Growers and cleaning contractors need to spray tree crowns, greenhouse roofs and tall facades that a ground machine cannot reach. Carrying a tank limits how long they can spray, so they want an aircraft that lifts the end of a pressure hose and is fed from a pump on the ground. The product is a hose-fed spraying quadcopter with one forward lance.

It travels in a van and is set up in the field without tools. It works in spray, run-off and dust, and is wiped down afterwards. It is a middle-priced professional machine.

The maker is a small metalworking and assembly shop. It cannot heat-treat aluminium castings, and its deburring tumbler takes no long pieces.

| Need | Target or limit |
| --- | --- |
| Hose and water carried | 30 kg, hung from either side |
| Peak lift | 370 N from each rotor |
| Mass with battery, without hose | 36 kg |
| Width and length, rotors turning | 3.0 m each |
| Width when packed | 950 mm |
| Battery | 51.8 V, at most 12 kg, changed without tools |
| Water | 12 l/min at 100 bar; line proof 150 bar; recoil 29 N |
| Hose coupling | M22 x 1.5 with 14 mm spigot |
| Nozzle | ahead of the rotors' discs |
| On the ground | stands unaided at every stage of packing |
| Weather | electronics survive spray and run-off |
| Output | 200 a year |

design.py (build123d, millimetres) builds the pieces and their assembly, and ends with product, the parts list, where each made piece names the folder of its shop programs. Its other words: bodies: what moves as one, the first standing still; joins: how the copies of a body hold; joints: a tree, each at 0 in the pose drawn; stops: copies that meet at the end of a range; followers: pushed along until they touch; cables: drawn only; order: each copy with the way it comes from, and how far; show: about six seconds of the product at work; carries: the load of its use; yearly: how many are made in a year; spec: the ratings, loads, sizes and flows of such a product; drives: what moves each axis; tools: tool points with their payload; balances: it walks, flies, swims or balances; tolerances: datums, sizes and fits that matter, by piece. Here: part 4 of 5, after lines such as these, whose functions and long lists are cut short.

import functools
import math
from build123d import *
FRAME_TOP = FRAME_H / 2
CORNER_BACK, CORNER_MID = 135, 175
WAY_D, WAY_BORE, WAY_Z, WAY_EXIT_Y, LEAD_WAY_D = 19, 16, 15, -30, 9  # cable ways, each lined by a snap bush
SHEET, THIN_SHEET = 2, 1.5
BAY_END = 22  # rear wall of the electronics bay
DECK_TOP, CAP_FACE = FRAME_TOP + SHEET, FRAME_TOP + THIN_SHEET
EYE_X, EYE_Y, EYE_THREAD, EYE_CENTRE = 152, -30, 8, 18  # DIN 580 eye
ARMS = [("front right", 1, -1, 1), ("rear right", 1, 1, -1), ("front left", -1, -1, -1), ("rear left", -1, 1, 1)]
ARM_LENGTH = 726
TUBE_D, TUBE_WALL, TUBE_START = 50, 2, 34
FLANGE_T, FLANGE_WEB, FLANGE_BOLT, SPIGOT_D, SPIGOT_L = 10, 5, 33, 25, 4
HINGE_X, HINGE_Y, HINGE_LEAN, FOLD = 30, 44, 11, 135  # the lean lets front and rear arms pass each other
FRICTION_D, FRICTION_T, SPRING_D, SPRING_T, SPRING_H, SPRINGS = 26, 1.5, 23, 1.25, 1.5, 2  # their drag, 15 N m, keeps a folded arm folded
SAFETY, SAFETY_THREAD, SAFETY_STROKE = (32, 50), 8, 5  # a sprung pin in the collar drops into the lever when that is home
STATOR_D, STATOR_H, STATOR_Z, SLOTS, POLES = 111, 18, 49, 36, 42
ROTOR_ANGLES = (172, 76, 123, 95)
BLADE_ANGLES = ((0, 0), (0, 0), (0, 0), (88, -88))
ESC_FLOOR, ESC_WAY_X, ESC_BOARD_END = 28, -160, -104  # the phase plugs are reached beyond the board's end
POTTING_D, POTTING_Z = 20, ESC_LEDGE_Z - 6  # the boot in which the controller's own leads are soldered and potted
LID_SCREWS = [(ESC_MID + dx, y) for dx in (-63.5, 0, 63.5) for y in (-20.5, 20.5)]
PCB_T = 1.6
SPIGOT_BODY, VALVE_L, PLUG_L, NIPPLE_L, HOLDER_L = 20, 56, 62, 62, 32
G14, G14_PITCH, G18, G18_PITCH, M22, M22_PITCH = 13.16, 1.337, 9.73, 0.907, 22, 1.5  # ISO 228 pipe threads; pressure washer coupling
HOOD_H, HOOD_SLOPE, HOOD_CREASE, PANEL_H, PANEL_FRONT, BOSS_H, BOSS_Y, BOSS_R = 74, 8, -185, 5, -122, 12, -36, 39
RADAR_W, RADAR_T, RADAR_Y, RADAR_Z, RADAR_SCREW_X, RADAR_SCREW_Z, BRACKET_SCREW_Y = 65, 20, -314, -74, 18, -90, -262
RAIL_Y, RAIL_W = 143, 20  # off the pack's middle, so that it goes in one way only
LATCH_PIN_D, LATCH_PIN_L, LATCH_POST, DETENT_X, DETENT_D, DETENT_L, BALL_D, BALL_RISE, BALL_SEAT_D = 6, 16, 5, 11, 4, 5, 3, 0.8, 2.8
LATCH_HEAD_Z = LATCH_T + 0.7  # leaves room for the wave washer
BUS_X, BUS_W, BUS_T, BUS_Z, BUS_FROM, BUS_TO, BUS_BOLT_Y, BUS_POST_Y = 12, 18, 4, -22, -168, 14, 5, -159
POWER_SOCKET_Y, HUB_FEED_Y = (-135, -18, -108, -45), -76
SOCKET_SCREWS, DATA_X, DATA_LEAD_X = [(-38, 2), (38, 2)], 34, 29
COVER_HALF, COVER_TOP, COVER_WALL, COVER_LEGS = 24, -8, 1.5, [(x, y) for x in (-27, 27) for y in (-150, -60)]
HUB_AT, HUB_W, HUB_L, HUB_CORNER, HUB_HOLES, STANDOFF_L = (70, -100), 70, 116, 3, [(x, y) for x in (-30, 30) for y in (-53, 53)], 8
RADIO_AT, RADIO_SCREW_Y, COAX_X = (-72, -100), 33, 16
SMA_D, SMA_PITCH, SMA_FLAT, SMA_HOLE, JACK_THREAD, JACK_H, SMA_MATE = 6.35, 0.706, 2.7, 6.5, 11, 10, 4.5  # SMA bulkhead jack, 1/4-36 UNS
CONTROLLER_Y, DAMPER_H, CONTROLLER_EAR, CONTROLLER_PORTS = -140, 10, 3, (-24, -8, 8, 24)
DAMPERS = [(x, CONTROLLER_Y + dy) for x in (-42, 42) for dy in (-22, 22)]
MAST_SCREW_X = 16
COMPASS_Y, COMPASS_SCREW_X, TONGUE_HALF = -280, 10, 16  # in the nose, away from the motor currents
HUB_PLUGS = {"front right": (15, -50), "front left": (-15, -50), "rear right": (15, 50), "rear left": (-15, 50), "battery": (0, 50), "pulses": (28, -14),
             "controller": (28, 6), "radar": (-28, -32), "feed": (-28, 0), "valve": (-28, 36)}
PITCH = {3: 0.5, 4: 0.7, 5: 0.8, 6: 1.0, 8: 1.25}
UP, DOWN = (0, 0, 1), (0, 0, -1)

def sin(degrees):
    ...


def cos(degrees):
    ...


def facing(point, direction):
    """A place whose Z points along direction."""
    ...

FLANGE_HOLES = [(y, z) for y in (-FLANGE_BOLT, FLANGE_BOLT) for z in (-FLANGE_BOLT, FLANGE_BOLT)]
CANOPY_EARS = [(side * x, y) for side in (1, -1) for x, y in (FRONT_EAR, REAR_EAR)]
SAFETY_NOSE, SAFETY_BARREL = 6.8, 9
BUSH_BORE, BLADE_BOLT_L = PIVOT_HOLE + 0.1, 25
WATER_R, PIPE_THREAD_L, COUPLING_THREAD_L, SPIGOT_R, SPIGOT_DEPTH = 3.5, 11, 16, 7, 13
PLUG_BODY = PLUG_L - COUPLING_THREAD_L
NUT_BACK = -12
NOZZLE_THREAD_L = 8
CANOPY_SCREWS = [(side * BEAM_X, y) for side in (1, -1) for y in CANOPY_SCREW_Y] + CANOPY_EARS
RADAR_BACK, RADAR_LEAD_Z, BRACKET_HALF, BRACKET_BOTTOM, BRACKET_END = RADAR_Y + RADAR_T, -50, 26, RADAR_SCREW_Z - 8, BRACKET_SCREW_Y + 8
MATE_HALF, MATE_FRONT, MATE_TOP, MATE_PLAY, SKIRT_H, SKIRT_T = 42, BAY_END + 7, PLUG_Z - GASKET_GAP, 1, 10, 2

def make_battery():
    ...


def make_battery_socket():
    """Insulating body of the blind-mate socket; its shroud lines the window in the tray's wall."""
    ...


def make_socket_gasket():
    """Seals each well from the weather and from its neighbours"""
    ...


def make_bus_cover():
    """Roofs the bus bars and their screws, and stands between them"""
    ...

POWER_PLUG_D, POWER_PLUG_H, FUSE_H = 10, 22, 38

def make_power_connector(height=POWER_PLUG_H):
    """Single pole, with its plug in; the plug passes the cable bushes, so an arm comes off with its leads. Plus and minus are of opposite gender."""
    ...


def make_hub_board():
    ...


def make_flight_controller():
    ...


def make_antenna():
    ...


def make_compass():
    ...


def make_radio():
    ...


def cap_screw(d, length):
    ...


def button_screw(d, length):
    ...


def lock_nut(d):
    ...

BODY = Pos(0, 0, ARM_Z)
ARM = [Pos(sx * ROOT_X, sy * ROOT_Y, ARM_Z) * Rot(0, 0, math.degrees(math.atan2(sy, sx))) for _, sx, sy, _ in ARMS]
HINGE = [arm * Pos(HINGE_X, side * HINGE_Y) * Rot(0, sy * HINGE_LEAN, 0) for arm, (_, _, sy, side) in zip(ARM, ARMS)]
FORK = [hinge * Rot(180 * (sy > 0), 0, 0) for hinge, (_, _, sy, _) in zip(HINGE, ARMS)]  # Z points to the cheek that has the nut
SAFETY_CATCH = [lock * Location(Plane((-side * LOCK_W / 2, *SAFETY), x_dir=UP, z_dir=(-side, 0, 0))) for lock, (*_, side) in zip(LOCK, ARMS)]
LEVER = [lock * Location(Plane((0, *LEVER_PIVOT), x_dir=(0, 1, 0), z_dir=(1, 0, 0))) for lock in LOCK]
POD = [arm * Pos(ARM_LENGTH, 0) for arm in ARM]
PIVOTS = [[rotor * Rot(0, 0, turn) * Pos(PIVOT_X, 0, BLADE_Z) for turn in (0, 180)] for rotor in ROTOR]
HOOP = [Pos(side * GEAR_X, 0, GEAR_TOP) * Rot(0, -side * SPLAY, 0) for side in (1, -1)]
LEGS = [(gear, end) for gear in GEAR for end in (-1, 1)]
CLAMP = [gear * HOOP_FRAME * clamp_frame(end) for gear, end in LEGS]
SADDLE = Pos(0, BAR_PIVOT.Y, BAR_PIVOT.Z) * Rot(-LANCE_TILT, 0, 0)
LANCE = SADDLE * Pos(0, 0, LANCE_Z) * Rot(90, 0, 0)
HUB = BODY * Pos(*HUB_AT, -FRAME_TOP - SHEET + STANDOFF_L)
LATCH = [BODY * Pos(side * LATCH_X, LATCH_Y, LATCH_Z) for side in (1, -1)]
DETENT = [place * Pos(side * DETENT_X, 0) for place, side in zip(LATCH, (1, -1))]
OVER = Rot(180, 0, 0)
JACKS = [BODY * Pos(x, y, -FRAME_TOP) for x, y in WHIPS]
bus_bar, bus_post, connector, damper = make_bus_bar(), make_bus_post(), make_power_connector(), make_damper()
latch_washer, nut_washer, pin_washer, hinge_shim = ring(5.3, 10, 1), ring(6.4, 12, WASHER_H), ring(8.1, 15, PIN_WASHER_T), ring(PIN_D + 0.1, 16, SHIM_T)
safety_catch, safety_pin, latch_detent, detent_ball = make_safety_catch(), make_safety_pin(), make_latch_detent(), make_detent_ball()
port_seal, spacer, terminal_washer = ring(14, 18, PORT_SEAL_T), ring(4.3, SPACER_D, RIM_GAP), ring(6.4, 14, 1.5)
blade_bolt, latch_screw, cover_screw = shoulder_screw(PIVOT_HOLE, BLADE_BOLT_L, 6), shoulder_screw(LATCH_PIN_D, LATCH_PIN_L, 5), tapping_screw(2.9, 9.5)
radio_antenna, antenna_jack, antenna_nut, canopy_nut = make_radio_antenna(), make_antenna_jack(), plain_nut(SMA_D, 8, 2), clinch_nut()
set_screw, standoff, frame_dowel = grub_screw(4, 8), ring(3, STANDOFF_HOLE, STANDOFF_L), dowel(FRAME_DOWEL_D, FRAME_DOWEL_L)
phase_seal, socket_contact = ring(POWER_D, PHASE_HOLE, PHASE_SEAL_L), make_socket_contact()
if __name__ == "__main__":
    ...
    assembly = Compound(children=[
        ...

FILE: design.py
        *[place * Pos(0, 0, LATCH_HEAD_Z) * latch_screw for place in LATCH],  # Latch screw
        *[place * OVER * Pos(0, 0, LATCH_PIN_L - LATCH_HEAD_Z) * latch_washer for place in LATCH],  # Latch washer
        *[place * OVER * Pos(0, 0, LATCH_PIN_L - LATCH_HEAD_Z + 1) * lock_nut(5) for place in LATCH],  # Latch nut
        *[place * latch_detent for place in DETENT],  # Latch detent
        *[place * detent_ball for place in DETENT],  # Detent ball
        BODY * make_battery(),  # Battery-1
        BODY * make_battery_socket(),  # Battery socket-1
        BODY * Pos(0, 0, MATE_TOP) * make_socket_gasket(),  # Socket gasket-1
        *[BODY * Pos(side * BUS_X, 0) * socket_contact for side in (1, -1)],  # Socket contact
        *[BODY * facing((x, BAY_END - SHEET, z), (0, -1, 0)) * button_screw(4, 10) for x, z in SOCKET_SCREWS],  # Socket screw
        *[BODY * Pos(side * BUS_X, 0, BUS_Z) * bus_bar for side in (1, -1)],  # Bus bar
        *[BODY * Pos(side * BUS_X, BUS_BOLT_Y, BUS_Z + BUS_T) * terminal_washer for side in (1, -1)],  # Terminal washer
        *[BODY * Pos(side * BUS_X, BUS_BOLT_Y, BUS_Z + BUS_T + 1.5) * cap_screw(6, 14) for side in (1, -1)],  # Terminal screw
        *[BODY * Pos(side * BUS_X, BUS_POST_Y, -FRAME_TOP) * bus_post for side in (1, -1)],  # Bus post
        *[BODY * facing((side * BUS_X, BUS_POST_Y, -DECK_TOP), DOWN) * button_screw(5, 8) for side in (1, -1)],  # Post screw
        *[BODY * Pos(side * BUS_X, BUS_POST_Y, BUS_Z + BUS_T) * button_screw(5, 10) for side in (1, -1)],  # Bus screw
        *[BODY * Pos(BUS_X, y, BUS_Z + BUS_T) * connector for y in POWER_SOCKET_Y],  # Plus connector
        BODY * Pos(BUS_X, HUB_FEED_Y, BUS_Z + BUS_T) * make_power_connector(FUSE_H),  # Feed fuse-1
        *[BODY * Pos(-BUS_X, y, BUS_Z + BUS_T) * connector for y in (*POWER_SOCKET_Y, HUB_FEED_Y)],  # Minus connector
        BODY * make_bus_cover(),  # Bus cover-1
        *[BODY * facing((x, y, -DECK_TOP), DOWN) * cover_screw for x, y in COVER_LEGS],  # Bus cover screw
        *[HUB * Pos(x, y, -STANDOFF_L) * standoff for x, y in HUB_HOLES],  # Standoff
        HUB * make_hub_board(),  # Hub board-1
        *[HUB * Pos(x, y, PCB_T) * button_screw(3, 6) for x, y in HUB_HOLES],  # Hub board screw
        BODY * Pos(*RADIO_AT, -FRAME_TOP) * make_radio(),  # Radio-1
        *[BODY * facing((RADIO_AT[0], RADIO_AT[1] + side * RADIO_SCREW_Y, -DECK_TOP), DOWN) * button_screw(3, 6) for side in (1, -1)],  # Radio screw
        *[place * antenna_jack for place in JACKS],  # Antenna jack
        *[place * OVER * Pos(0, 0, SHEET) * antenna_nut for place in JACKS],  # Antenna nut
        *[place * Pos(0, 0, SMA_MATE - JACK_THREAD) * radio_antenna for place in JACKS],  # Radio antenna
        *[BODY * Pos(x, y, DECK_TOP) * damper for x, y in DAMPERS],  # Damper
        *[BODY * facing((x, y, FRAME_TOP), DOWN) * button_screw(3, 6) for x, y in DAMPERS],  # Damper screw
        BODY * Pos(0, CONTROLLER_Y, DECK_TOP + DAMPER_H) * make_flight_controller(),  # Flight controller-1
        *[BODY * Pos(x, y, DECK_TOP + DAMPER_H + CONTROLLER_EAR) * button_screw(3, 6) for x, y in DAMPERS],  # Flight controller screw
        BODY * Pos(0, BOSS_Y, DECK_TOP) * make_antenna(),  # Satellite antenna-1
        *[BODY * facing((side * MAST_SCREW_X, BOSS_Y, FRAME_TOP), DOWN) * button_screw(3, 6) for side in (1, -1)],  # Antenna screw
        BODY * Pos(0, COMPASS_Y, DECK_TOP) * make_compass(),  # Compass-1
        *[BODY * facing((side * COMPASS_SCREW_X, COMPASS_Y, FRAME_TOP), DOWN) * button_screw(3, 6) for side in (1, -1)],  # Compass screw
    ])


# ================================================================ product
def spot(place, *point):
    return [round(v, 3) for v in (place * Pos(*point)).position]


def way(place, *direction):
    return [round(v, 5) for v in ((place * Pos(*direction)).position - place.position).normalized()]


def every(name, count, first=1):
    return [f"{name}-{n}" for n in range(first, first + count)]


def of(k, name, each=1):
    """The copies of a piece that belong to the k-th arm, leg or pivot."""
    return every(name, each, k * each + 1)


def put(copies, direction=None, travel=60, **more):
    return {"put": copies, "from": list(direction), "travel": travel, **more} if direction else {"put": copies}


def swung(place, angle):
    return {"at": spot(place, 0, 0, 0), "axis": way(place, 0, 0, 1), "angle": angle}


def made(folder, material, finish, **more):
    return {"folder": folder, "material": material, "finish": finish, **more}


def thread(male, d, pitch, start, end):
    return {"male": male, "d": d, "pitch": pitch, "from": list(start), "to": list(end)}


def unit(name, finish, material, grams, *threads):
    return {"bought": name, "finish": finish, "material": material, "grams": grams, **({"threads": list(threads)} if threads else {})}


AL, AL_SHEET, STAINLESS = "aluminium 6061-T6", "aluminium 5052-H32", "stainless steel 304"
BLACK, GREY, PAINTED, CARBON, BLACK_STEEL = "#17181a anodised", "#3d4446 anodised", "#17181a paint", "#202124 plastic", "blackened steel"
SOCKET = "blind-mate battery socket with floating contacts in drained wells, 60 V 300 A, 600 A peak, and four data contacts"
SPRING_LATCH, PLUNGER = "spring latch M8 with a bevelled 5 mm pin and pull knob, stainless, 6 to 15 N", "ball plunger 4 x 5, smooth body, stainless, 6 to 12 N"
BEARING = "ball bearing 6002-2RS, 15 x 32 x 9, stainless, a lip seal on each side"
MOTOR = "frameless outer-rotor motor 11118, 85 rpm/V, 51.8 V 2410 W"
pieces = {
    "Side beam": made("side_beam", "aluminium 6063-T6", BLACK), "Corner bracket": made("corner_bracket", "aluminium 6063-T6", BLACK),
    "Cross plate": made("cross_plate", AL, BLACK), "Corner cap": made("corner_cap", AL_SHEET, BLACK),
    "Floor tray": made("floor_tray", AL_SHEET, BLACK), "Deck": made("deck", AL_SHEET, BLACK),
    "Right cradle": made("right_cradle", "aluminium A356", PAINTED), "Left cradle": made("left_cradle", "aluminium A356", PAINTED),
    "Right sleeve": made("right_sleeve", AL, BLACK), "Left sleeve": made("left_sleeve", AL, BLACK),
    "Hinge bush": made("hinge_bush", "phosphor bronze", "bronze"), "Hinge pin": made("hinge_pin", "alloy steel 42CrMo4", "nickel"),
    "Lock collar": made("lock_collar", AL, BLACK), "Lock lever": made("lock_lever", "aluminium 7075-T6", BLACK),
    "Motor mount": made("motor_mount", AL, BLACK), "Stator base": made("stator_base", AL, BLACK),
    "Motor shaft": made("motor_shaft", "stainless steel 420", "stainless steel"), "Rotor cap": made("rotor_cap", AL, BLACK),
    "Rotor ring": made("rotor_ring", "mild steel S235", PAINTED), "Propeller hub": made("propeller_hub", "aluminium 7075-T6", BLACK),
    "Hub plate": made("hub_plate", "aluminium 7075-T6", BLACK), "Blade bush": made("blade_bush", "stainless steel 303", "stainless steel"),
    "Controller housing": made("controller_housing", AL, BLACK), "Controller lid": made("controller_lid", AL, BLACK),
    "Controller gasket": made("controller_gasket", "foam", "black rubber"), "Controller strap": made("controller_strap", AL_SHEET, BLACK),
    "Lamp housing": made("lamp_housing", AL, BLACK), "Lamp lens": made("lamp_lens", "PC", "clear"), "Lamp board": made("lamp_board", "FR4", "white plastic"),
    "Leg socket": made("leg_socket", AL, BLACK), "Gear hoop": made("gear_hoop", "aluminium 6063-T6", PAINTED),
    "Leg clamp": made("leg_clamp", AL, BLACK), "Bar end": made("bar_end", AL, BLACK),
    "Lance saddle": made("lance_saddle", AL, GREY), "Bar cap": made("bar_cap", AL, GREY), "Lance cap": made("lance_cap", AL, GREY),
    "Hose inlet": made("hose_inlet", "brass C360", "brass", threads=[thread(True, G14, G14_PITCH, (0, 0, 2.5), (0, 0, PIPE_THREAD_L))]),
    "Lance spigot": made("lance_spigot", STAINLESS, PAINTED, threads=[thread(True, G14, G14_PITCH, (0, 0, -2.5), (0, 0, -PIPE_THREAD_L))]),
    "Rear lance": made("rear_lance", STAINLESS, PAINTED), "Front lance": made("front_lance", STAINLESS, PAINTED),  # cold-drawn half-hard tube
    "Lance collar": made("lance_collar", AL, BLACK),
    "Coupling plug": made("coupling_plug", STAINLESS, PAINTED, threads=[thread(True, M22, M22_PITCH, (0, 0, PLUG_BODY + 3), (0, 0, PLUG_L))]),
    "Coupling nipple": made("coupling_nipple", STAINLESS, PAINTED),
    "Coupling nut": made("coupling_nut", AL, "aluminium", threads=[thread(False, M22, M22_PITCH, (0, 0, NUT_BACK), (0, 0, -1))]),
    "Nozzle holder": made("nozzle_holder", STAINLESS, "stainless steel", threads=[thread(False, G18, G18_PITCH, (0, 0, HOLDER_L), (0, 0, HOLDER_L - NOZZLE_THREAD_L - 2))]),
    "Canopy": made("canopy", "ASA", "#1b1b1a plastic"), "Canopy gasket": made("canopy_gasket", "foam", "black rubber"),
    "Nose housing": made("nose_housing", "ASA", "#1f2021 plastic"), "Radar bracket": made("radar_bracket", AL_SHEET, BLACK),
    "Right battery guide": made("right_guide", "PA12", CARBON), "Left battery guide": made("left_guide", "PA12", CARBON),
    "Battery latch": made("battery_latch", AL, BLACK), "Bus bar": made("bus_bar", "copper", "tin"), "Hub board": made("hub_board", "FR4", "green plastic"),
    "Hose beam": made("hose_beam", "aluminium 6063-T6", BLACK), "Bus cover": made("bus_cover", "PA12", CARBON),
    "Socket gasket": made("socket_gasket", "foam", "black rubber"),

    "Arm tube": unit("carbon fibre tube 50 x 46, cut to length and drilled", CARBON, "carbon fibre", 350),
    **{f"{hand} blade": unit(f"folding propeller blade, 48 inch, {hand}, carbon-fibre nylon, of a matched and balanced pair", CARBON, "carbon fibre", 210) for hand in ("CCW", "CW")},
    "Crossbar": unit("carbon fibre tube 24 x 21, cut to length", CARBON, "carbon fibre", 70),
    "Stator": unit(MOTOR, "copper", "steel", 650), "Magnet ring": unit(MOTOR, "nickel", "steel", 125),
    "Speed controller": unit("field-oriented speed controller board, 14 cells, 61 V 80 A, 200 A peak, CAN, with a 12 V converter for the lamp, "
                             "three phase sockets, and potted supply, signal and lamp leads that end in plugs", "green plastic", "FR4", 130),  # the leads are among the cables
    "Bearing outer ring": unit(BEARING, "stainless steel", "stainless steel", 22), "Bearing inner ring": unit(BEARING, "stainless steel", "stainless steel", 8),
    "Shaft clip": {**unit("circlip DIN 471 15 x 1, stainless", "stainless steel", "stainless spring steel 301", 0.7), "flexible": True},
    "Preload washer": unit("wave spring washer 15 x 20, stainless, 1.8 free, 60 N at 1 mm", "stainless steel", "stainless spring steel 301", 1),
    "Blade washer": unit("PTFE thrust washer 14 x 30 x 1", "white plastic", "PTFE", 1.2),
    "Lens seal": {"bought": "ORING 53x1.5"}, "Coupling seal": {"bought": "ORING 10.5x2"},
    "Water valve": unit("solenoid valve G1/4, 150 bar, 12 V 10 W, normally closed", "#2a2e30 paint", "brass", 330,
                        thread(False, G14, G14_PITCH, (0, 0, 0), (0, 0, 13)), thread(False, G14, G14_PITCH, (0, 0, VALVE_L), (0, 0, VALVE_L - 13))),
    "Nozzle": unit("flat fan nozzle G1/8, 25 degrees, 12 l/min at 100 bar", "brass", "brass", 18, thread(True, G18, G18_PITCH, (0, 0, 0), (0, 0, -NOZZLE_THREAD_L))),
    "Hose eye": unit("eye bolt DIN 580 M8, stainless", "stainless steel", "stainless steel", 55, thread(True, EYE_THREAD, PITCH[EYE_THREAD], (0, 0, 0), (0, 0, -13))),
    "Hose clip": unit("nylon snap clip for an 18 mm hose, for an M4 screw", "black plastic", "PA6", 3),
    "Battery": unit("plug-in lithium polymer battery pack in a hard case, 14 cells, 51.8 V 30 Ah 25 C, with a skirted plug, switch, protection board, thermistor and CAN gauge",
                    "#4a4d4e plastic", "ABS", 10000),
    "Battery socket": unit(SOCKET, "black plastic", "PA6", 70, *[thread(False, 4, 0.7, (x, BAY_END, z), (x, BAY_END + 10, z)) for x, z in SOCKET_SCREWS]),
    "Socket contact": unit(SOCKET, "copper", "copper", 68, thread(False, 6, 1, (0, BUS_BOLT_Y, BUS_Z), (0, BUS_BOLT_Y, BUS_Z - 10))),
    "Corner cable bush": unit("nylon snap bush for a 19 mm hole, 12.5 long", "black plastic", "PA6", 1.3),
    "Cradle cable bush": unit("nylon holder for 16 mm conduit, for a 19 mm hole", "black plastic", "PA6", 0.5),
    "Sleeve liner": unit("nylon snap bush for a 46 mm hole, 8 long", "black plastic", "PA6", 3),
    "Root grommet": unit("split silicone grommet for a 19 mm hole and three leads", "black rubber", "silicone", 1.7),
    "Bay seal": unit("EPDM sponge edge seal for 2 mm sheet, cut to length", "black rubber", "foam", 5),
    "Housing grommet": unit("split silicone grommet for a 19 mm hole and five leads", "black rubber", "silicone", 2),
    "Lamp grommet": unit("split silicone grommet for a 10 mm hole and two leads", "black rubber", "silicone", 0.6),
    "Hinge spring": unit("disc spring 23 x 10.2 x 1.25, 1.9 free; two nested give 3800 N as fitted", "stainless steel", "stainless steel", 3.3),
    "Hinge shim": unit("shim ring DIN 988 10 x 16, stainless, 1 thick or as picked", "stainless steel", "stainless steel", 1),
    "Hinge washer": unit("washer for clevis pins ISO 8738 8 x 15 x 2, stainless", "stainless steel", "stainless steel", 2),
    "Friction washer": unit("fibre friction washer 10.2 x 26 x 1.5", "brown plastic", "phenolic laminate", 0.9),
    "Blade spring": unit("wave spring washer 14.5 x 26, 2 free, 200 N at 1 mm", "stainless steel", "stainless steel", 1),
    "Port seal": unit("copper sealing ring DIN 7603 14 x 18 x 1.5", "copper", "copper", 1.3), "Nozzle seal": unit("copper sealing ring DIN 7603 10 x 14 x 1", "copper", "copper", 0.7),
    "Canopy spacer": unit("aluminium spacer 4.3 x 8 x 4", "aluminium", "aluminium", 0.4),
    **{name: unit("dowel pin 5 x 24, knurled at one end, stainless", "stainless steel", "stainless steel", 3.7) for name in ("Catch pin", "Lever pin")},
    **{name: unit("round head grooved pin ISO 8746 4 x 6, stainless", "stainless steel", "stainless steel", 1) for name in ("Cross pin", "Collar pin", "Pod pin")},
    "Safety catch": unit(SPRING_LATCH, "stainless steel", "stainless steel", 6, thread(True, SAFETY_THREAD, PITCH[SAFETY_THREAD], (0, 0, 0), (0, 0, -SAFETY_NOSE))),
    "Safety pin": unit(SPRING_LATCH, "black plastic", "stainless steel", 4),
    "Latch detent": unit(PLUNGER, "stainless steel", "stainless steel", 0.2), "Detent ball": unit(PLUNGER, "stainless steel", "stainless steel", 0.1),
    "Blade bolt": unit("shoulder screw ISO 7379 8 x 25, M6, 12.9", BLACK_STEEL, "steel", 17, thread(True, 6, PITCH[6], (0, 0, -BLADE_BOLT_L), (0, 0, -BLADE_BOLT_L - 11))),
    "Latch screw": unit("shoulder screw ISO 7379 6 x 16, M5", BLACK_STEEL, "steel", 7, thread(True, 5, PITCH[5], (0, 0, -LATCH_PIN_L), (0, 0, -LATCH_PIN_L - 9.5))),
    "Beam cable bush": unit("nylon snap bush for a 19 mm hole, 3 long", "black plastic", "PA6", 0.5),
    **{f"{where} cable bush": unit("nylon strain relief bush for a 9 mm hole and a 3 mm cable", "black plastic", "PA6", 0.2) for where in ("Tray", "Nose")},
    "Phase lead grommet": unit("silicone wire seal for a 7.5 mm hole and a 5.5 mm lead", "black rubber", "silicone", 0.2),
    **{f"{pole} connector": unit(f"6 mm bullet connector, 60 A, 150 A peak, {colour}", f"{colour} plastic", "brass", 8) for pole, colour in (("Plus", "red"), ("Minus", "black"))},
    "Feed fuse": unit("fuse holder on a 6 mm bullet connector, with a 6.3 x 32 ceramic fuse, 5 A, breaks 10 kA at 400 V DC", "red plastic", "PA6", 12),
    "Terminal washer": unit("conical spring washer DIN 6796 M6", "stainless steel", "stainless steel", 1.4),
    "Bus post": unit("bus bar insulator M5 x 20", "red plastic", "bakelite", 10, thread(False, 5, 0.8, (0, 0, 0), (0, 0, 8)), thread(False, 5, 0.8, (0, 0, 20), (0, 0, 12))),
    "Flight controller": unit("flight controller with inertial sensors and barometer, 12 V 5 W, CAN", "aluminium", "aluminium", 160),
    "Damper": unit("vibration mount 10 x 10, M3 female at both ends", "black rubber", "steel and elastomer", 3,
                   thread(False, 3, 0.5, (0, 0, 0), (0, 0, 4.5)), thread(False, 3, 0.5, (0, 0, DAMPER_H), (0, 0, DAMPER_H - 4.5))),
    "Satellite antenna": unit("satellite receiver on its mast, 5 V 1 W", "black plastic", "ABS", 70, *[thread(False, 3, 0.5, (x, 0, 0), (x, 0, 5)) for x in (-MAST_SCREW_X, MAST_SCREW_X)]),
    "Compass": unit("three-axis compass module, 5 V 0.1 W", "black plastic", "ABS", 9, *[thread(False, 3, 0.5, (x, 0, 0), (x, 0, 6)) for x in (-COMPASS_SCREW_X, COMPASS_SCREW_X)]),
    "Radio antenna": unit("sealed dipole antenna 2.4 GHz with an SMA plug", "black plastic", "TPE", 12, thread(False, SMA_D, SMA_PITCH, (0, 0, 0), (0, 0, -SMA_MATE - 1.5))),
    "Antenna jack": unit("sealed SMA bulkhead jack on a coaxial lead with an SMA plug", "nickel", "brass", 5, thread(True, SMA_D, SMA_PITCH, (0, 0, 0), (0, 0, -JACK_THREAD))),
    "Antenna nut": unit("SMA panel nut 1/4-36", "nickel", "brass", 0.4, thread(False, SMA_D, SMA_PITCH, (0, 0, 0), (0, 0, 2))),
    "Radio": unit("radio link receiver 2.4 GHz with two SMA sockets, 12 V 4 W", "black plastic", "ABS", 65, *[thread(False, 3, 0.5, (0, y, 0), (0, y, 6)) for y in (-RADIO_SCREW_Y, RADIO_SCREW_Y)]),
    "Radar": unit("millimetre-wave radar 77 GHz, 12 V 2.5 W, CAN", "#a5a39a plastic", "PC", 90,
                  *[thread(False, 4, 0.7, (x, RADAR_BACK, RADAR_SCREW_Z), (x, RADAR_BACK - 8, RADAR_SCREW_Z)) for x in (-RADAR_SCREW_X, RADAR_SCREW_X)]),
}
# Every screw without a lock nut or spring washer is locked: by threadlocker, or by a nylon patch where it touches plastic
BRIGHT = {
    "ISO4762 M6x12": ["Corner screw"], "ISO4762 M6x14": ["Terminal screw"], "ISO7380 M6x20": ["Beam screw"], "ISO7380 M3x8": ["Controller screw", "Lamp screw", "Lens screw"],
    "ISO7380 M4x45": ["Clamp bolt"], "ISO4762 M5x40": ["Saddle screw"], "ISO7380 M5x8": ["Post screw"], "ISO7380 M5x10": ["Bus screw"], "ISO7380 M4x8": ["Radar screw"],
    "ISO7380 M3x6": ["Strap screw", "Lamp board screw", "Hub board screw", "Radio screw", "Damper screw", "Flight controller screw", "Antenna screw", "Compass screw"],
    "ISO10511 M4": ["Clamp nut", "Nose nut", "Bracket nut"], "ISO7040 M5": ["Leg nut", "Bar nut", "Latch nut"], "ISO7040 M6": ["Blade nut"], "ISO7040 M8": ["Hinge nut", "Eye nut"],
    "ISO7089 M6": ["Blade nut washer"], "ISO7089 M5": ["Latch washer"], "DIN137 M5": ["Lever spring"], "DIN137 M6": ["Latch spring"],
    "CLINCH M4": ["Canopy nut"], "TAPPING 2.9x9.5": ["Bus cover screw"],
    "STANDOFF M3x8": ["Standoff"], "ISO4026 M4x8": ["Lance collar screw"], "ISO2338 6x14": ["Beam dowel"],
}
DARK = {
    "ISO7380 M6x14": ["Cross plate screw"], "ISO7380 M5x12": ["Corner cap screw"], "ISO7380 M4x10": ["Tray screw", "Deck screw", "Socket screw"],
    "ISO4762 M6x22": ["Cradle screw"], "ISO4762 M4x16": ["Collar screw"], "ISO4762 M5x16": ["Mount pinch screw"], "ISO4762 M5x20": ["Lance cap screw"], "ISO4762 M5x12": ["Motor screw"],
    "ISO7380 M4x35": ["Hub screw"], "ISO7380 M4x14": ["Housing screw", "Canopy screw", "Guide screw", "Nose screw"], "ISO4762 M3x10": ["Lid screw"],
    "ISO4762 M5x18": ["Leg socket screw"], "ISO7380 M5x45": ["Leg bolt"], "ISO7380 M5x25": ["Bar bolt"], "ISO7380 M4x12": ["Bracket screw", "Hose beam screw", "Hose clip screw"],
    "ISO2338 6x14": ["Plate dowel"],
}
pieces.update({name: {"bought": size, "finish": "stainless steel"} for size, names in BRIGHT.items() for name in names})
pieces.update({name: {"bought": size, "finish": BLACK_STEEL} for size, names in DARK.items() for name in names})

CRADLES, SLEEVES = every("Right cradle", 2) + every("Left cradle", 2), every("Right sleeve", 2) + every("Left sleeve", 2)
BLADE_PAIRS = [every("CW blade", 2), every("CCW blade", 2), every("CCW blade", 2, 3), every("CW blade", 2, 3)]
ON_ARM = {"Hinge bush": 2, "Arm tube": 1, "Cross pin": 2, "Sleeve liner": 1, "Lock collar": 1, "Collar pin": 1, "Collar screw": 1, "Catch pin": 1, "Safety catch": 1,
          "Motor mount": 1, "Mount pinch screw": 2, "Pod pin": 2, "Stator base": 1, "Motor screw": 4,
          "Stator": 1, "Bearing outer ring": 2, "Controller housing": 1, "Housing screw": 2, "Speed controller": 1, "Controller screw": 4,
          "Controller gasket": 1, "Controller lid": 1, "Lid screw": len(LID_SCREWS), "Controller strap": 1, "Strap screw": 4, "Lamp housing": 1, "Lamp screw": 2, "Lamp board": 1,
          "Lamp board screw": 2, "Lens seal": 1, "Lamp lens": 1, "Lens screw": 2, "Housing grommet": 1, "Phase lead grommet": 3, "Lamp grommet": 1}
ON_ROTOR = {"Bearing inner ring": 2, "Preload washer": 1, "Motor shaft": 1, "Shaft clip": 1, "Rotor cap": 1, "Rotor ring": 1, "Magnet ring": 1, "Propeller hub": 1,
            "Hub plate": 1, "Hub screw": 4, "Blade bush": 2, "Blade washer": 4, "Blade spring": 2, "Blade bolt": 2, "Blade nut washer": 2, "Blade nut": 2}
ON_BARS = [every("Plus connector", 4) + ["Feed fuse-1"], every("Minus connector", 5)]
STOW = (200, -104, -200, 104)  # each hub's angle to its arm while the arm is folded


def stowed(k):
    """Before an arm folds: its safety pin pulled, its lever open, its blades laid together, and the front arm of that side folded."""
    name, quarter = ARMS[k][0], math.copysign(90, STOW[k])
    first = {**stowed(k - 1), f"{ARMS[k - 1][0]} fold": FOLD, f"{ARMS[k - 1][0]} lever": 0} if "rear" in name else {}
    return {**first, f"{name} safety": SAFETY_STROKE, f"{name} lever": 90, f"{name} rotor": STOW[k] - ROTOR_ANGLES[k],
            f"{name} blade 1": quarter - BLADE_ANGLES[k][0], f"{name} blade 2": -quarter - BLADE_ANGLES[k][1]}


bodies, joints, followers, drives = {"frame": ["Side beam-1"], "battery": ["Battery-1"]}, [], [], []
stops = [{"joint": "battery", "at": 0, "between": ["Battery-1", "Right battery guide-1"]}]

for k, (name, axis) in enumerate((("right", DOWN), ("left", UP))):
    latch, ball, guide = f"Battery latch-{k + 1}", f"Detent ball-{k + 1}", f"{name.title()} battery guide-1"
    bodies.update({f"{name} latch": [latch], f"{name} detent": [ball]})
    joints += [{"name": f"{name} latch", "type": "hinge", "on": "frame", "moves": f"{name} latch", "at": spot(LATCH[k], 0, 0, 0), "axis": axis, "range": [0, 90], "holds_by": [ball, latch]},
               {"name": f"{name} detent", "type": "slide", "on": "frame", "moves": f"{name} detent", "at": spot(DETENT[k], 0, 0, 0), "axis": UP, "range": [-1, 0]}]
    followers.append({"joint": f"{name} detent", "between": [ball, latch], "toward": 1})
    stops += [{"joint": f"{name} latch", "at": end, "between": [latch, guide]} for end in (0, 90)]
joints.append({"name": "battery", "type": "slide", "on": "frame", "moves": "battery", "at": spot(BODY, 0, RAIL_Y, 0), "axis": UP, "range": [0, 270], "comes_out": True,
               "after": {"right latch": 90, "left latch": 90}, "holds_by": "hand"})
joins = [[f"Bar end-{k + 1}", f"Crossbar-{n}", "glue"] for k, n in enumerate((1, 2, 2, 1))]
joins += [[insert, "Floor tray-1", "press"] for insert in [*every("Standoff", 4), "Tray cable bush-1"]]
joins += [[nut, "Deck-1", "press"] for nut in every("Canopy nut", len(CANOPY_EARS))]
joins += [["Bay seal-1", "Floor tray-1", "glue"], ["Socket gasket-1", "Battery socket-1", "glue"], ["Nose cable bush-1", "Nose housing-1", "press"],
          ["Latch detent-1", "Right battery guide-1", "glue"], ["Latch detent-2", "Left battery guide-1", "glue"]]
joins += [[bush, f"Side beam-{k + 1}", "press"] for k in range(2) for bush in of(k, "Beam cable bush", 4)]
joins += [[connector_, bar, "solder"] for connectors, bar in zip(ON_BARS, every("Bus bar", 2)) for connector_ in connectors]
joins += [["Lance spigot-1", "Rear lance-1", "weld"], ["Coupling plug-1", "Rear lance-1", "weld"], ["Coupling nipple-1", "Front lance-1", "weld"],
          ["Nozzle holder-1", "Front lance-1", "weld"], ["Lance cap-1", "Rear lance-1", "clamp"], ["Lance saddle-1", "Crossbar-2", "clamp"]]
for k, (name, sx, sy, side) in enumerate(ARMS):
    n = k + 1
    bodies[f"{name} arm"] = [SLEEVES[k]] + [copy for piece, each in ON_ARM.items() for copy in of(k, piece, each)]
    bodies[f"{name} rotor"] = [copy for piece, each in ON_ROTOR.items() for copy in of(k, piece, each)]
    bodies[f"{name} lever"], bodies[f"{name} safety"] = [f"Lock lever-{n}"], [f"Safety pin-{n}"]
    joints += [
        {"name": f"{name} lever", "type": "hinge", "on": "frame", "moves": f"{name} lever", "at": spot(LEVER[k], 0, 0, 0), "axis": way(LEVER[k], 0, 0, 1), "range": [0, 90],
         "after": {f"{name} safety": SAFETY_STROKE}, "holds_by": [f"Safety pin-{n}", f"Lock lever-{n}"]},
        {"name": f"{name} fold", "type": "hinge", "on": "frame", "moves": f"{name} arm", "at": spot(HINGE[k], 0, 0, 0), "axis": way(HINGE[k], 0, 0, side), "range": [0, FOLD],
         "after": stowed(k), "holds_by": [f"Catch pin-{n}", f"Lock lever-{n}"]},  # that holds it open; the hinge springs hold it folded
        {"name": f"{name} safety", "type": "slide", "on": f"{name} arm", "moves": f"{name} safety", "at": spot(SAFETY_CATCH[k], 0, 0, 0), "axis": way(SAFETY_CATCH[k], 0, 0, 1),
         "range": [0, SAFETY_STROKE], "holds_by": [f"Safety catch-{n}", f"Safety pin-{n}"]},
        {"name": f"{name} rotor", "type": "hinge", "on": f"{name} arm", "moves": f"{name} rotor", "at": spot(POD[k], 0, 0, STATOR_Z), "axis": way(POD[k], 0, 0, 1)}]
    drives.append({"joint": f"{name} rotor", "by": [f"Stator-{n}", f"Magnet ring-{n}"], "rated": 8, "peak": 16, "speed": 3700 * 6, "brake": False})
    stops += [{"joint": f"{name} lever", "at": 0, "between": [f"Lock lever-{n}", f"Catch pin-{n}"]}, {"joint": f"{name} lever", "at": 90, "between": [f"Lock lever-{n}", CRADLES[k]]},
              {"joint": f"{name} fold", "at": 0, "between": [f"Lock collar-{n}", CRADLES[k]]}, {"joint": f"{name} fold", "at": FOLD, "between": [SLEEVES[k], CRADLES[k]]}]
    for i, (blade, pivot, angle) in enumerate(zip(BLADE_PAIRS[k], PIVOTS[k], BLADE_ANGLES[k])):
        joint = f"{name} blade {i + 1}"
        bodies[joint] = [blade]
        joints.append({"name": joint, "type": "hinge", "on": f"{name} rotor", "moves": joint, "at": spot(pivot, 0, 0, 0), "axis": way(pivot, 0, 0, 1),
                       "range": [-90 - angle, 90 - angle], "holds_by": [f"Blade washer-{4 * k + 2 * i + 2}", blade]})
        stops += [{"joint": joint, "at": end - angle, "between": [blade, f"Propeller hub-{n}"]} for end in (-90, 90)]
    joins += [[bush, SLEEVES[k], "press"] for bush in of(k, "Hinge bush", 2)]
    joins += [[insert, f"Corner bracket-{n}", "press"] for piece in ("Corner cable bush", "Beam dowel", "Plate dowel") for insert in of(k, piece, 2)]
    joins += [[f"Cradle cable bush-{n}", CRADLES[k], "glue"], [f"Root grommet-{n}", CRADLES[k], "press"]]
    joins += [[insert, SLEEVES[k], "press"] for insert in of(k, "Cross pin", 2) + of(k, "Sleeve liner")] + [[pin, f"Motor mount-{n}", "press"] for pin in of(k, "Pod pin", 2)]
    joins += [[liner, f"Controller housing-{n}", "press"] for liner in of(k, "Housing grommet") + of(k, "Phase lead grommet", 3)] + [[f"Lamp grommet-{n}", f"Lamp housing-{n}", "press"]]
    joins += [[ring_, f"Stator base-{n}", "press"] for ring_ in of(k, "Bearing outer ring", 2)]
    joins += [[ring_, f"Motor shaft-{n}", "press"] for ring_ in of(k, "Bearing inner ring", 2)]  # a js5 push fit, so that the wave washer can preload the rings
    joins += [[f"Arm tube-{n}", SLEEVES[k], "glue"], [f"Lock collar-{n}", f"Arm tube-{n}", "clamp"], [f"Collar pin-{n}", f"Lock collar-{n}", "press"],
              [f"Catch pin-{n}", f"Lock collar-{n}", "press"], [f"Lever pin-{n}", CRADLES[k], "press"], [f"Motor mount-{n}", f"Arm tube-{n}", "clamp"],
              [f"Stator-{n}", f"Stator base-{n}", "glue"], [f"Magnet ring-{n}", f"Rotor ring-{n}", "glue"], [f"Rotor ring-{n}", f"Rotor cap-{n}", "glue"],
              [f"Motor shaft-{n}", f"Rotor cap-{n}", "press"]]


def arm_steps(k):
    """Rotor, pod and arm are each built on the bench, and the rotor's bell is balanced there with putty, to G2.5; then the arm is pinned into its cradle."""
    name, _, _, side = ARMS[k]
    arm, pod, hinge, fork = ARM[k], POD[k], HINGE[k], FORK[k]
    out, up, down = way(arm, 1, 0, 0), way(pod, 0, 0, 1), way(pod, 0, 0, -1)
    one = lambda piece, each=1: of(k, piece, each)
    (outer_low, outer_high), (inner_low, inner_high) = one("Bearing outer ring", 2), one("Bearing inner ring", 2)
    bell = [put(one("Rotor ring")), put(one("Magnet ring"), up), put(one("Rotor cap"), up), put(one("Motor shaft"), up, 90), put(one("Preload washer"), down)]
    drive = [put(one("Stator base")), put([outer_low, inner_low], down, 30), put([outer_high, inner_high], up, 30), put(one("Stator"), up),
             {"group": f"{name} bell", "steps": bell}, put([f"@{name} bell"], up, 70), put(one("Shaft clip"), down, 20),
             put(one("Motor mount"), down), put(one("Motor screw", 4), down), put(one("Controller housing"), down), put(one("Housing screw", 2), down),
             put(one("Phase lead grommet", 3), way(arm, -1, 0, 0), 15)]
    limb = [put([SLEEVES[k]]), put(one("Hinge bush", 2)[:1], way(hinge, 0, 0, 1)), put(one("Hinge bush", 2)[1:], way(hinge, 0, 0, -1)), put(one("Arm tube"), out, 90),
            put(one("Cross pin", 2)[:1], UP, 20), put(one("Cross pin", 2)[1:], DOWN, 20), put(one("Sleeve liner"), way(arm, -1, 0, 0), 30),
            put(one("Lock collar"), out, 680), put(one("Collar pin"), UP, 40), put(one("Catch pin"), out, 40),
            {"group": f"{name} pod", "steps": drive}, put([f"@{name} pod"], out, 280), put(one("Pod pin", 2)[:1], way(pod, 0, 1, 0), 20), put(one("Pod pin", 2)[1:], way(pod, 0, -1, 0), 20),
            put(one("Mount pinch screw", 2), way(pod, 0, -1, 0)), put(one("Controller strap"), down, 90),
            put(one("Strap screw", 4)[:2], way(pod, 0, 1, 0)), put(one("Strap screw", 4)[2:], way(pod, 0, -1, 0)),
            # The controller's leads go into the tube first, one plug at a time. The grommet is closed round them and pressed home, and they slide through it as the board comes down.
            put(one("Housing grommet"), up), put(one("Speed controller"), up), put(one("Controller screw", 4), up),
            put(one("Controller gasket"), up), put(one("Controller lid"), up), put(one("Lid screw", len(LID_SCREWS)), up),
            {"group": f"{name} lamp", "steps": [put(one("Lamp housing")), put(one("Lamp grommet"), way(arm, -1, 0, 0))]}, put([f"@{name} lamp"], out),
            put(one("Lamp screw", 2)[:1], way(arm, 0, 1, 0)), put(one("Lamp screw", 2)[1:], way(arm, 0, -1, 0)), put(one("Lamp board"), out), put(one("Lamp board screw", 2), out),
            put(one("Lens seal"), out), put(one("Lamp lens"), out), put(one("Lens screw", 2)[:1], way(arm, 0, 1, 0)), put(one("Lens screw", 2)[1:], way(arm, 0, -1, 0))]
    return [{"group": f"{name} arm", "steps": limb}, put([f"@{name} arm"], way(arm, 0, side, 0), 60, turn=swung(hinge, 90 * side)),
            put(one("Friction washer"), way(arm, 0, side, 0), 40), *[{"put": [spring], "path": [way(fork, 0, 0, 1), [40 * v for v in way(arm, 0, side, 0)]]} for spring in one("Hinge spring", SPRINGS)],
            put(one("Hinge pin"), way(fork, 0, 0, -1), 80), *[put(one(piece), way(fork, 0, 0, 1), 30) for piece in ("Hinge shim", "Hinge washer", "Hinge nut")],
            {"put": one("Root grommet"), "path": [[round(-16 * v, 2) for v in out], [0, 0, 60]]},
            put(one("Lock lever"), UP, turn=swung(LEVER[k], 45)), put(one("Lever spring"), UP), put(one("Lever pin"), out, 30),
            put(one("Safety catch") + one("Safety pin"), way(arm, -1, 0, 0), 25),
            put(one("Collar screw"), DOWN)]  # tightened last, with the lever shut and the safety pin home


def propeller_steps(k):
    up, down, washers = way(POD[k], 0, 0, 1), way(POD[k], 0, 0, -1), of(k, "Blade washer", 4)
    steps = [put(of(k, "Propeller hub")), put(of(k, "Blade bush", 2), up), put(washers[::2], up), put(BLADE_PAIRS[k][:1], up), put(BLADE_PAIRS[k][1:], up), put(washers[1::2], up),
             put(of(k, "Blade spring", 2), up), put(of(k, "Hub plate"), up), put(of(k, "Blade bolt", 2), up), put(of(k, "Blade nut washer", 2), down),
             put(of(k, "Blade nut", 2), down)]
    return [{"group": f"{ARMS[k][0]} propeller", "steps": steps}, put([f"@{ARMS[k][0]} propeller"], up), put(of(k, "Hub screw", 4), up)]


RIGHT, LEFT, FRONT, REAR = (1, 0, 0), (-1, 0, 0), (0, -1, 0), (0, 1, 0)
order = [put(["Side beam-1"]),
         *[{"group": f"{name} corner", "steps": [put(of(k, "Corner bracket")), put(of(k, "Beam dowel", 2), (-sx, 0, 0), 20)]} for k, (name, sx, _, _) in enumerate(ARMS)],
         put(["@front right corner"], RIGHT), put(["@rear right corner"], RIGHT), put(every("Corner screw", 8), LEFT), put(["Cross plate-1"], FRONT), put(["Cross plate-2"], REAR),
         put(["Side beam-2"], UP, 100), put(["@front left corner"], LEFT), put(["@rear left corner"], LEFT), put(every("Corner screw", 8, 9), RIGHT),
         *[put(of(k, "Plate dowel", 2), (0, sy, 0), 20) for k, (_, _, sy, _) in enumerate(ARMS)],
         put(every("Beam screw", 6) + every("Cross plate screw", 4), FRONT), put(every("Beam screw", 6, 7) + every("Cross plate screw", 4, 5), REAR),
         put(every("Corner cable bush", 4), RIGHT, 15), put(every("Corner cable bush", 4, 5), LEFT, 15), put(every("Beam cable bush", 4), LEFT), put(every("Beam cable bush", 4, 5), RIGHT),
         put(every("Corner cap", 4, 5), DOWN), put(every("Leg socket", 4), DOWN), put(every("Leg socket screw", 12), DOWN)]
for k in range(4):
    out = way(ARM[k], 1, 0, 0)
    order += [put([CRADLES[k]], out), put(of(k, "Cradle cable bush"), out)]
    order += [{"put": [screw], "path": [[round(26 * v, 2) for v in out], [0, 0, z]]} for screw, (_, z) in zip(of(k, "Cradle screw", 4), FLANGE_HOLES)]
order += [
    {"group": "nose", "steps": [put(["Nose housing-1"]), put(["Nose cable bush-1"], UP), put(["Radar bracket-1"], DOWN), put(every("Bracket screw", 2), DOWN), put(every("Bracket nut", 2), UP),
                                put(["Radar-1"], FRONT), put(every("Radar screw", 2), REAR)]},
    put(["@nose"], FRONT), put(every("Nose screw", 4), REAR), put(every("Nose nut", 4), FRONT, 12),
    *[{"group": f"bus {n}", "steps": [put([f"Bus bar-{n}"]), put(connectors[:-1], UP), put(connectors[-1:], UP)]} for n, connectors in enumerate(ON_BARS, 1)],
    {"group": "floor", "steps": [put(["Floor tray-1"]), put(every("Standoff", 4), DOWN), put(["Tray cable bush-1"], UP), put(["Bay seal-1"], UP, 90),
                                 put(every("Antenna jack", 2), UP), put(every("Antenna nut", 2), DOWN),
                                 put(["Battery socket-1", *every("Socket contact", 2)], REAR), put(every("Socket screw", 2), FRONT), put(["Socket gasket-1"], UP),
                                 put(every("Bus post", 2), UP), put(every("Post screw", 2), DOWN), put(["@bus 1"], UP), put(["@bus 2"], UP), put(every("Terminal washer", 2), UP),
                                 put(every("Terminal screw", 2) + every("Bus screw", 2), UP), put(["Bus cover-1"], UP), put(every("Bus cover screw", len(COVER_LEGS)), DOWN),
                                 put(["Hub board-1"], UP), put(every("Hub board screw", 4), UP), put(["Radio-1"], UP), put(every("Radio screw", 2), DOWN)]},
    put(["@floor"], DOWN, 100), put(every("Tray screw", 6), DOWN),
    {"group": "hose beam", "steps": [put(["Hose beam-1"]), put(every("Hose eye", 2), DOWN), put(every("Eye nut", 2), UP)]},
    put(["@hose beam"], DOWN), put(every("Hose clip", 4), DOWN), put(every("Hose beam screw", 4) + every("Hose clip screw", 4), DOWN), put(every("Radio antenna", 2), DOWN, 20)]
order += [put([f"Gear hoop-{k + 1}"], way(hoop, 0, 0, -1), 70) for k, hoop in enumerate(HOOP)]
order += [step for n, (a, b) in enumerate(((1, 4), (2, 3)), 1) for step in
          [{"group": f"crossbar {n}", "steps": [put([f"Crossbar-{n}"]), put([f"Bar end-{a}"], RIGHT), put([f"Bar end-{b}"], LEFT)]}]]
for k, (gear, end) in enumerate(LEGS):
    order += [put(of(k, "Leg bolt"), way(gear, 0, end, 0)), put(of(k, "Leg nut"), way(gear, 0, -end, 0), 20), put(of(k, "Leg clamp", 2)[end < 0:][:1], way(CLAMP[k], 0, end, 0), 30)]
order += [put(["@crossbar 1"], way(CLAMP[0], 0, 1, 0), 30), put(["@crossbar 2"], way(CLAMP[1], 0, -1, 0), 30)]
for k, (gear, end) in enumerate(LEGS):
    outside, inside = way(CLAMP[k], 0, -end, 0), way(CLAMP[k], 0, end, 0)
    order += [put(of(k, "Leg clamp", 2)[end > 0:][:1], outside, 30), put(of(k, "Clamp bolt", 2) + of(k, "Bar bolt"), outside), put(of(k, "Clamp nut", 2) + of(k, "Bar nut"), inside, 20)]
order += [step for k in range(4) for step in arm_steps(k)]
order += [  # corners and bay are closed only when the arms' leads are drawn through and plugged in
    put(every("Corner cap", 4), UP), put(every("Corner cap screw", 12), UP),
    {"group": "avionics", "steps": [put(["Deck-1"]), put(every("Canopy nut", len(CANOPY_EARS)), DOWN), put(every("Damper", 4), UP), put(every("Damper screw", 4), DOWN),
                                    put(["Flight controller-1"], UP), put(every("Flight controller screw", 4), UP), put(["Satellite antenna-1", "Compass-1"], UP),
                                    put(every("Antenna screw", 2) + every("Compass screw", 2), DOWN)]},
    put(["@avionics"], UP), put(every("Deck screw", 4), UP)]
for k, name in enumerate(("Right", "Left")):
    order += [put([f"{name} battery guide-1"], UP, 90), put(of(k, "Guide screw", 2) + of(k, "Latch detent") + of(k, "Detent ball"), UP)]
AHEAD, ASTERN, ABOVE, BELOW = way(LANCE, 0, 0, 1), way(LANCE, 0, 0, -1), way(SADDLE, 0, 0, 1), way(SADDLE, 0, 0, -1)
order += [
    put(["Canopy gasket-1"], UP, 90), put(every("Canopy spacer", len(CANOPY_SCREWS)), UP), put(["Canopy-1"], UP, 90), put(every("Canopy screw", len(CANOPY_SCREWS)), UP),
    put(["Lance saddle-1"], ABOVE, 30), put(every("Bar cap", 2), BELOW, 30), put(every("Saddle screw", 4), ABOVE),
    {"group": "rear lance", "steps": [put(["Rear lance-1"]), put(["Coupling plug-1"], AHEAD), put(["Lance collar-2"], ASTERN, 720), put(["Lance collar-1"], ASTERN, 560),
                                      put(["Lance spigot-1"], ASTERN), put(every("Lance collar screw", 2), BELOW), put(["Port seal-2"], ASTERN), put(["Water valve-1"], ASTERN),
                                      put(["Port seal-1"], ASTERN), put(["Hose inlet-1"], ASTERN)]},
    put(["@rear lance"], ABOVE, 30), put(["Lance cap-1"], ABOVE, 30), put(every("Lance cap screw", 4), ABOVE, 30),
    {"group": "front lance", "steps": [put(["Front lance-1"]), put(["Coupling nipple-1"], ASTERN), put(["Nozzle holder-1"], AHEAD), put(["Coupling seal-1"], ASTERN),
                                       put(["Coupling nut-1"], AHEAD, 740), put(["Nozzle seal-1"], AHEAD), put(["Nozzle-1"], AHEAD)]},
    put(["@front lance"], AHEAD), put(["Battery-1"], UP, 320),
    put(every("Battery latch", 2), UP), put(every("Latch spring", 2), UP), put(every("Latch screw", 2), UP),
    put(every("Latch washer", 2), DOWN, 20), put(every("Latch nut", 2), DOWN, 20)]
order += [step for k in range(4) for step in propeller_steps(k)]

# Supply rails and who is fed by what:
# 51.8 V (58.8 V full), 180 A at loaded hover, 600 A for seconds: battery, its switch and protection, socket, two 18 x 4 copper bus bars under their cover.
#   Each motor: its speed controller's own 10 AWG pair, through arm, corner and beam to a connector on each bar; three 10 AWG phase leads from the stator, on 5 mm bullets.
#   A controller comes out with its leads uncut: their plugs pass every bush, and the grommets and the conduit are split.
#   The controllers find the rotors from the phase currents: there is no encoder and no brake.
#   Each lamp: 12 V 70 mA from its speed controller, by two cores in the tube that plug into the lamp board's back.
#   Hub board: 0.5 A, by a 5 A fuse on the plus bar. Each of its three 100 V converters has a fuse and a suppressor of its own:
# 12 V 1 A, flight: the flight controller (5 W), and through it the radio (4 W), satellite receiver and compass (5 V, 1 W).
# 12 V 1 A, standby: backs up the first through a diode, and feeds the radar (2.5 W) by a fuse.
# 12 V 1 A, valve: only the water valve (10 W), switched by the hub's transistor.
# Signals: a four-core lead from the hub to each speed controller (CAN pair, pulse, ground), and one to the battery's gauge (current, charge, cells, temperature).
#   Two leads join hub and flight controller: supply, CAN and bus voltage; four pulses and the valve. Two coaxial leads join the radio to the antennas' jacks.
# Stop: the pilot disarms by radio, and the battery's switch cuts every drive; the valve shuts without current.
PLUG_TOP, HUB_PLUG_TOP = BUS_Z + BUS_T + POWER_PLUG_H, -FRAME_TOP - SHEET + STANDOFF_L + PCB_T + 17


def cable(d, colour, *stretches):
    """Stretches are (body, place, [(point, direction), ...])."""
    return {"d": d, "finish": f"{colour} rubber", "through": [[body, spot(place, *p), way(place, *v)] for body, place, points in stretches for p, v in points]}


def hub_plug(name):
    return HUB_AT[0] + HUB_PLUGS[name][0], HUB_AT[1] + HUB_PLUGS[name][1], HUB_PLUG_TOP


CONDUIT_END, COIL_FROM, COIL_R, COIL_PITCH, COIL_TURNS = 190, 225, 15, 80, 3
LAMP_SLACK = [(-115 + 30 * k, 17 * (-1) ** k) for k in range(4)]  # lets the lamp's plug be drawn out to its board


def slack_coil(y, z):
    """Along the conduit, then a loose coil in the tube: it pays out the 90 mm that folding takes."""
    points = [((x, y, z), RIGHT) for x in (TUBE_START + 20, CONDUIT_END)]
    for k in range(4 * COIL_TURNS + 1):
        a = math.degrees(math.atan2(z, y)) + 90 * k
        points.append(((COIL_FROM + k * COIL_PITCH / 4, COIL_R * cos(a), COIL_R * sin(a)), (COIL_PITCH / math.tau, -COIL_R * sin(a), COIL_R * cos(a))))
    return points + [((ARM_LENGTH + ESC_WAY_X - 60, 2 * y, 2 * z), RIGHT)]


def arm_lead(k, d, colour, start, rise, z, lane, end):
    """From a plug in the bay, at height z through the beam and the corner, past the hinge and along the tube to the speed controller."""
    name, sx, sy, _ = ARMS[k]
    x, y, _ = start
    if sy < 0:
        bay = [((x + sx * 20, y - 6, rise), (sx, -0.4, 0)), ((sx * 112, -CORNER_MID, z), (sx, 0, 0))] if sx * x < 60 else \
              [((x, y - 16, rise), FRONT), ((x + 5, -CORNER_MID + 8, z + 2), (0.7, -0.7, -0.2)), ((sx * 112, -CORNER_MID, z), (sx, 0, 0))]
    else:
        bay = [((x + sx * 20, y - 2, rise), (sx, -0.1, 0))] if sx * x < 60 else [((x + 10, y + 10, rise), (0.7, 0.7, 0))]
        bay += [((sx * 108, WAY_EXIT_Y - 5, z), (sx, 0.25, 0)), ((sx * 126, WAY_EXIT_Y + 16, z), REAR), ((sx * 124, CORNER_MID - 20, z), REAR)]
    bay += [((sx * 146, sy * CORNER_MID, z), (sx, 0, 0)), ((sx * 176, sy * 160, z / 2), (sx, -sy * 0.1, -z / 60))]
    u, v = lane
    return cable(d, colour, ("frame", BODY, [(start, UP), *bay]), ("frame", ARM[k], [((-22, u, v), RIGHT), ((FLANGE_T, u, v), RIGHT)]),
                 (f"{name} arm", ARM[k], slack_coil(u, v)),
                 (f"{name} arm", POD[k], [((ESC_WAY_X + end[0] - 22, end[1], 0), RIGHT), ((ESC_WAY_X + end[0], end[1], 22), UP), ((ESC_WAY_X + end[0], end[1], POTTING_Z), UP)]))


cables = []
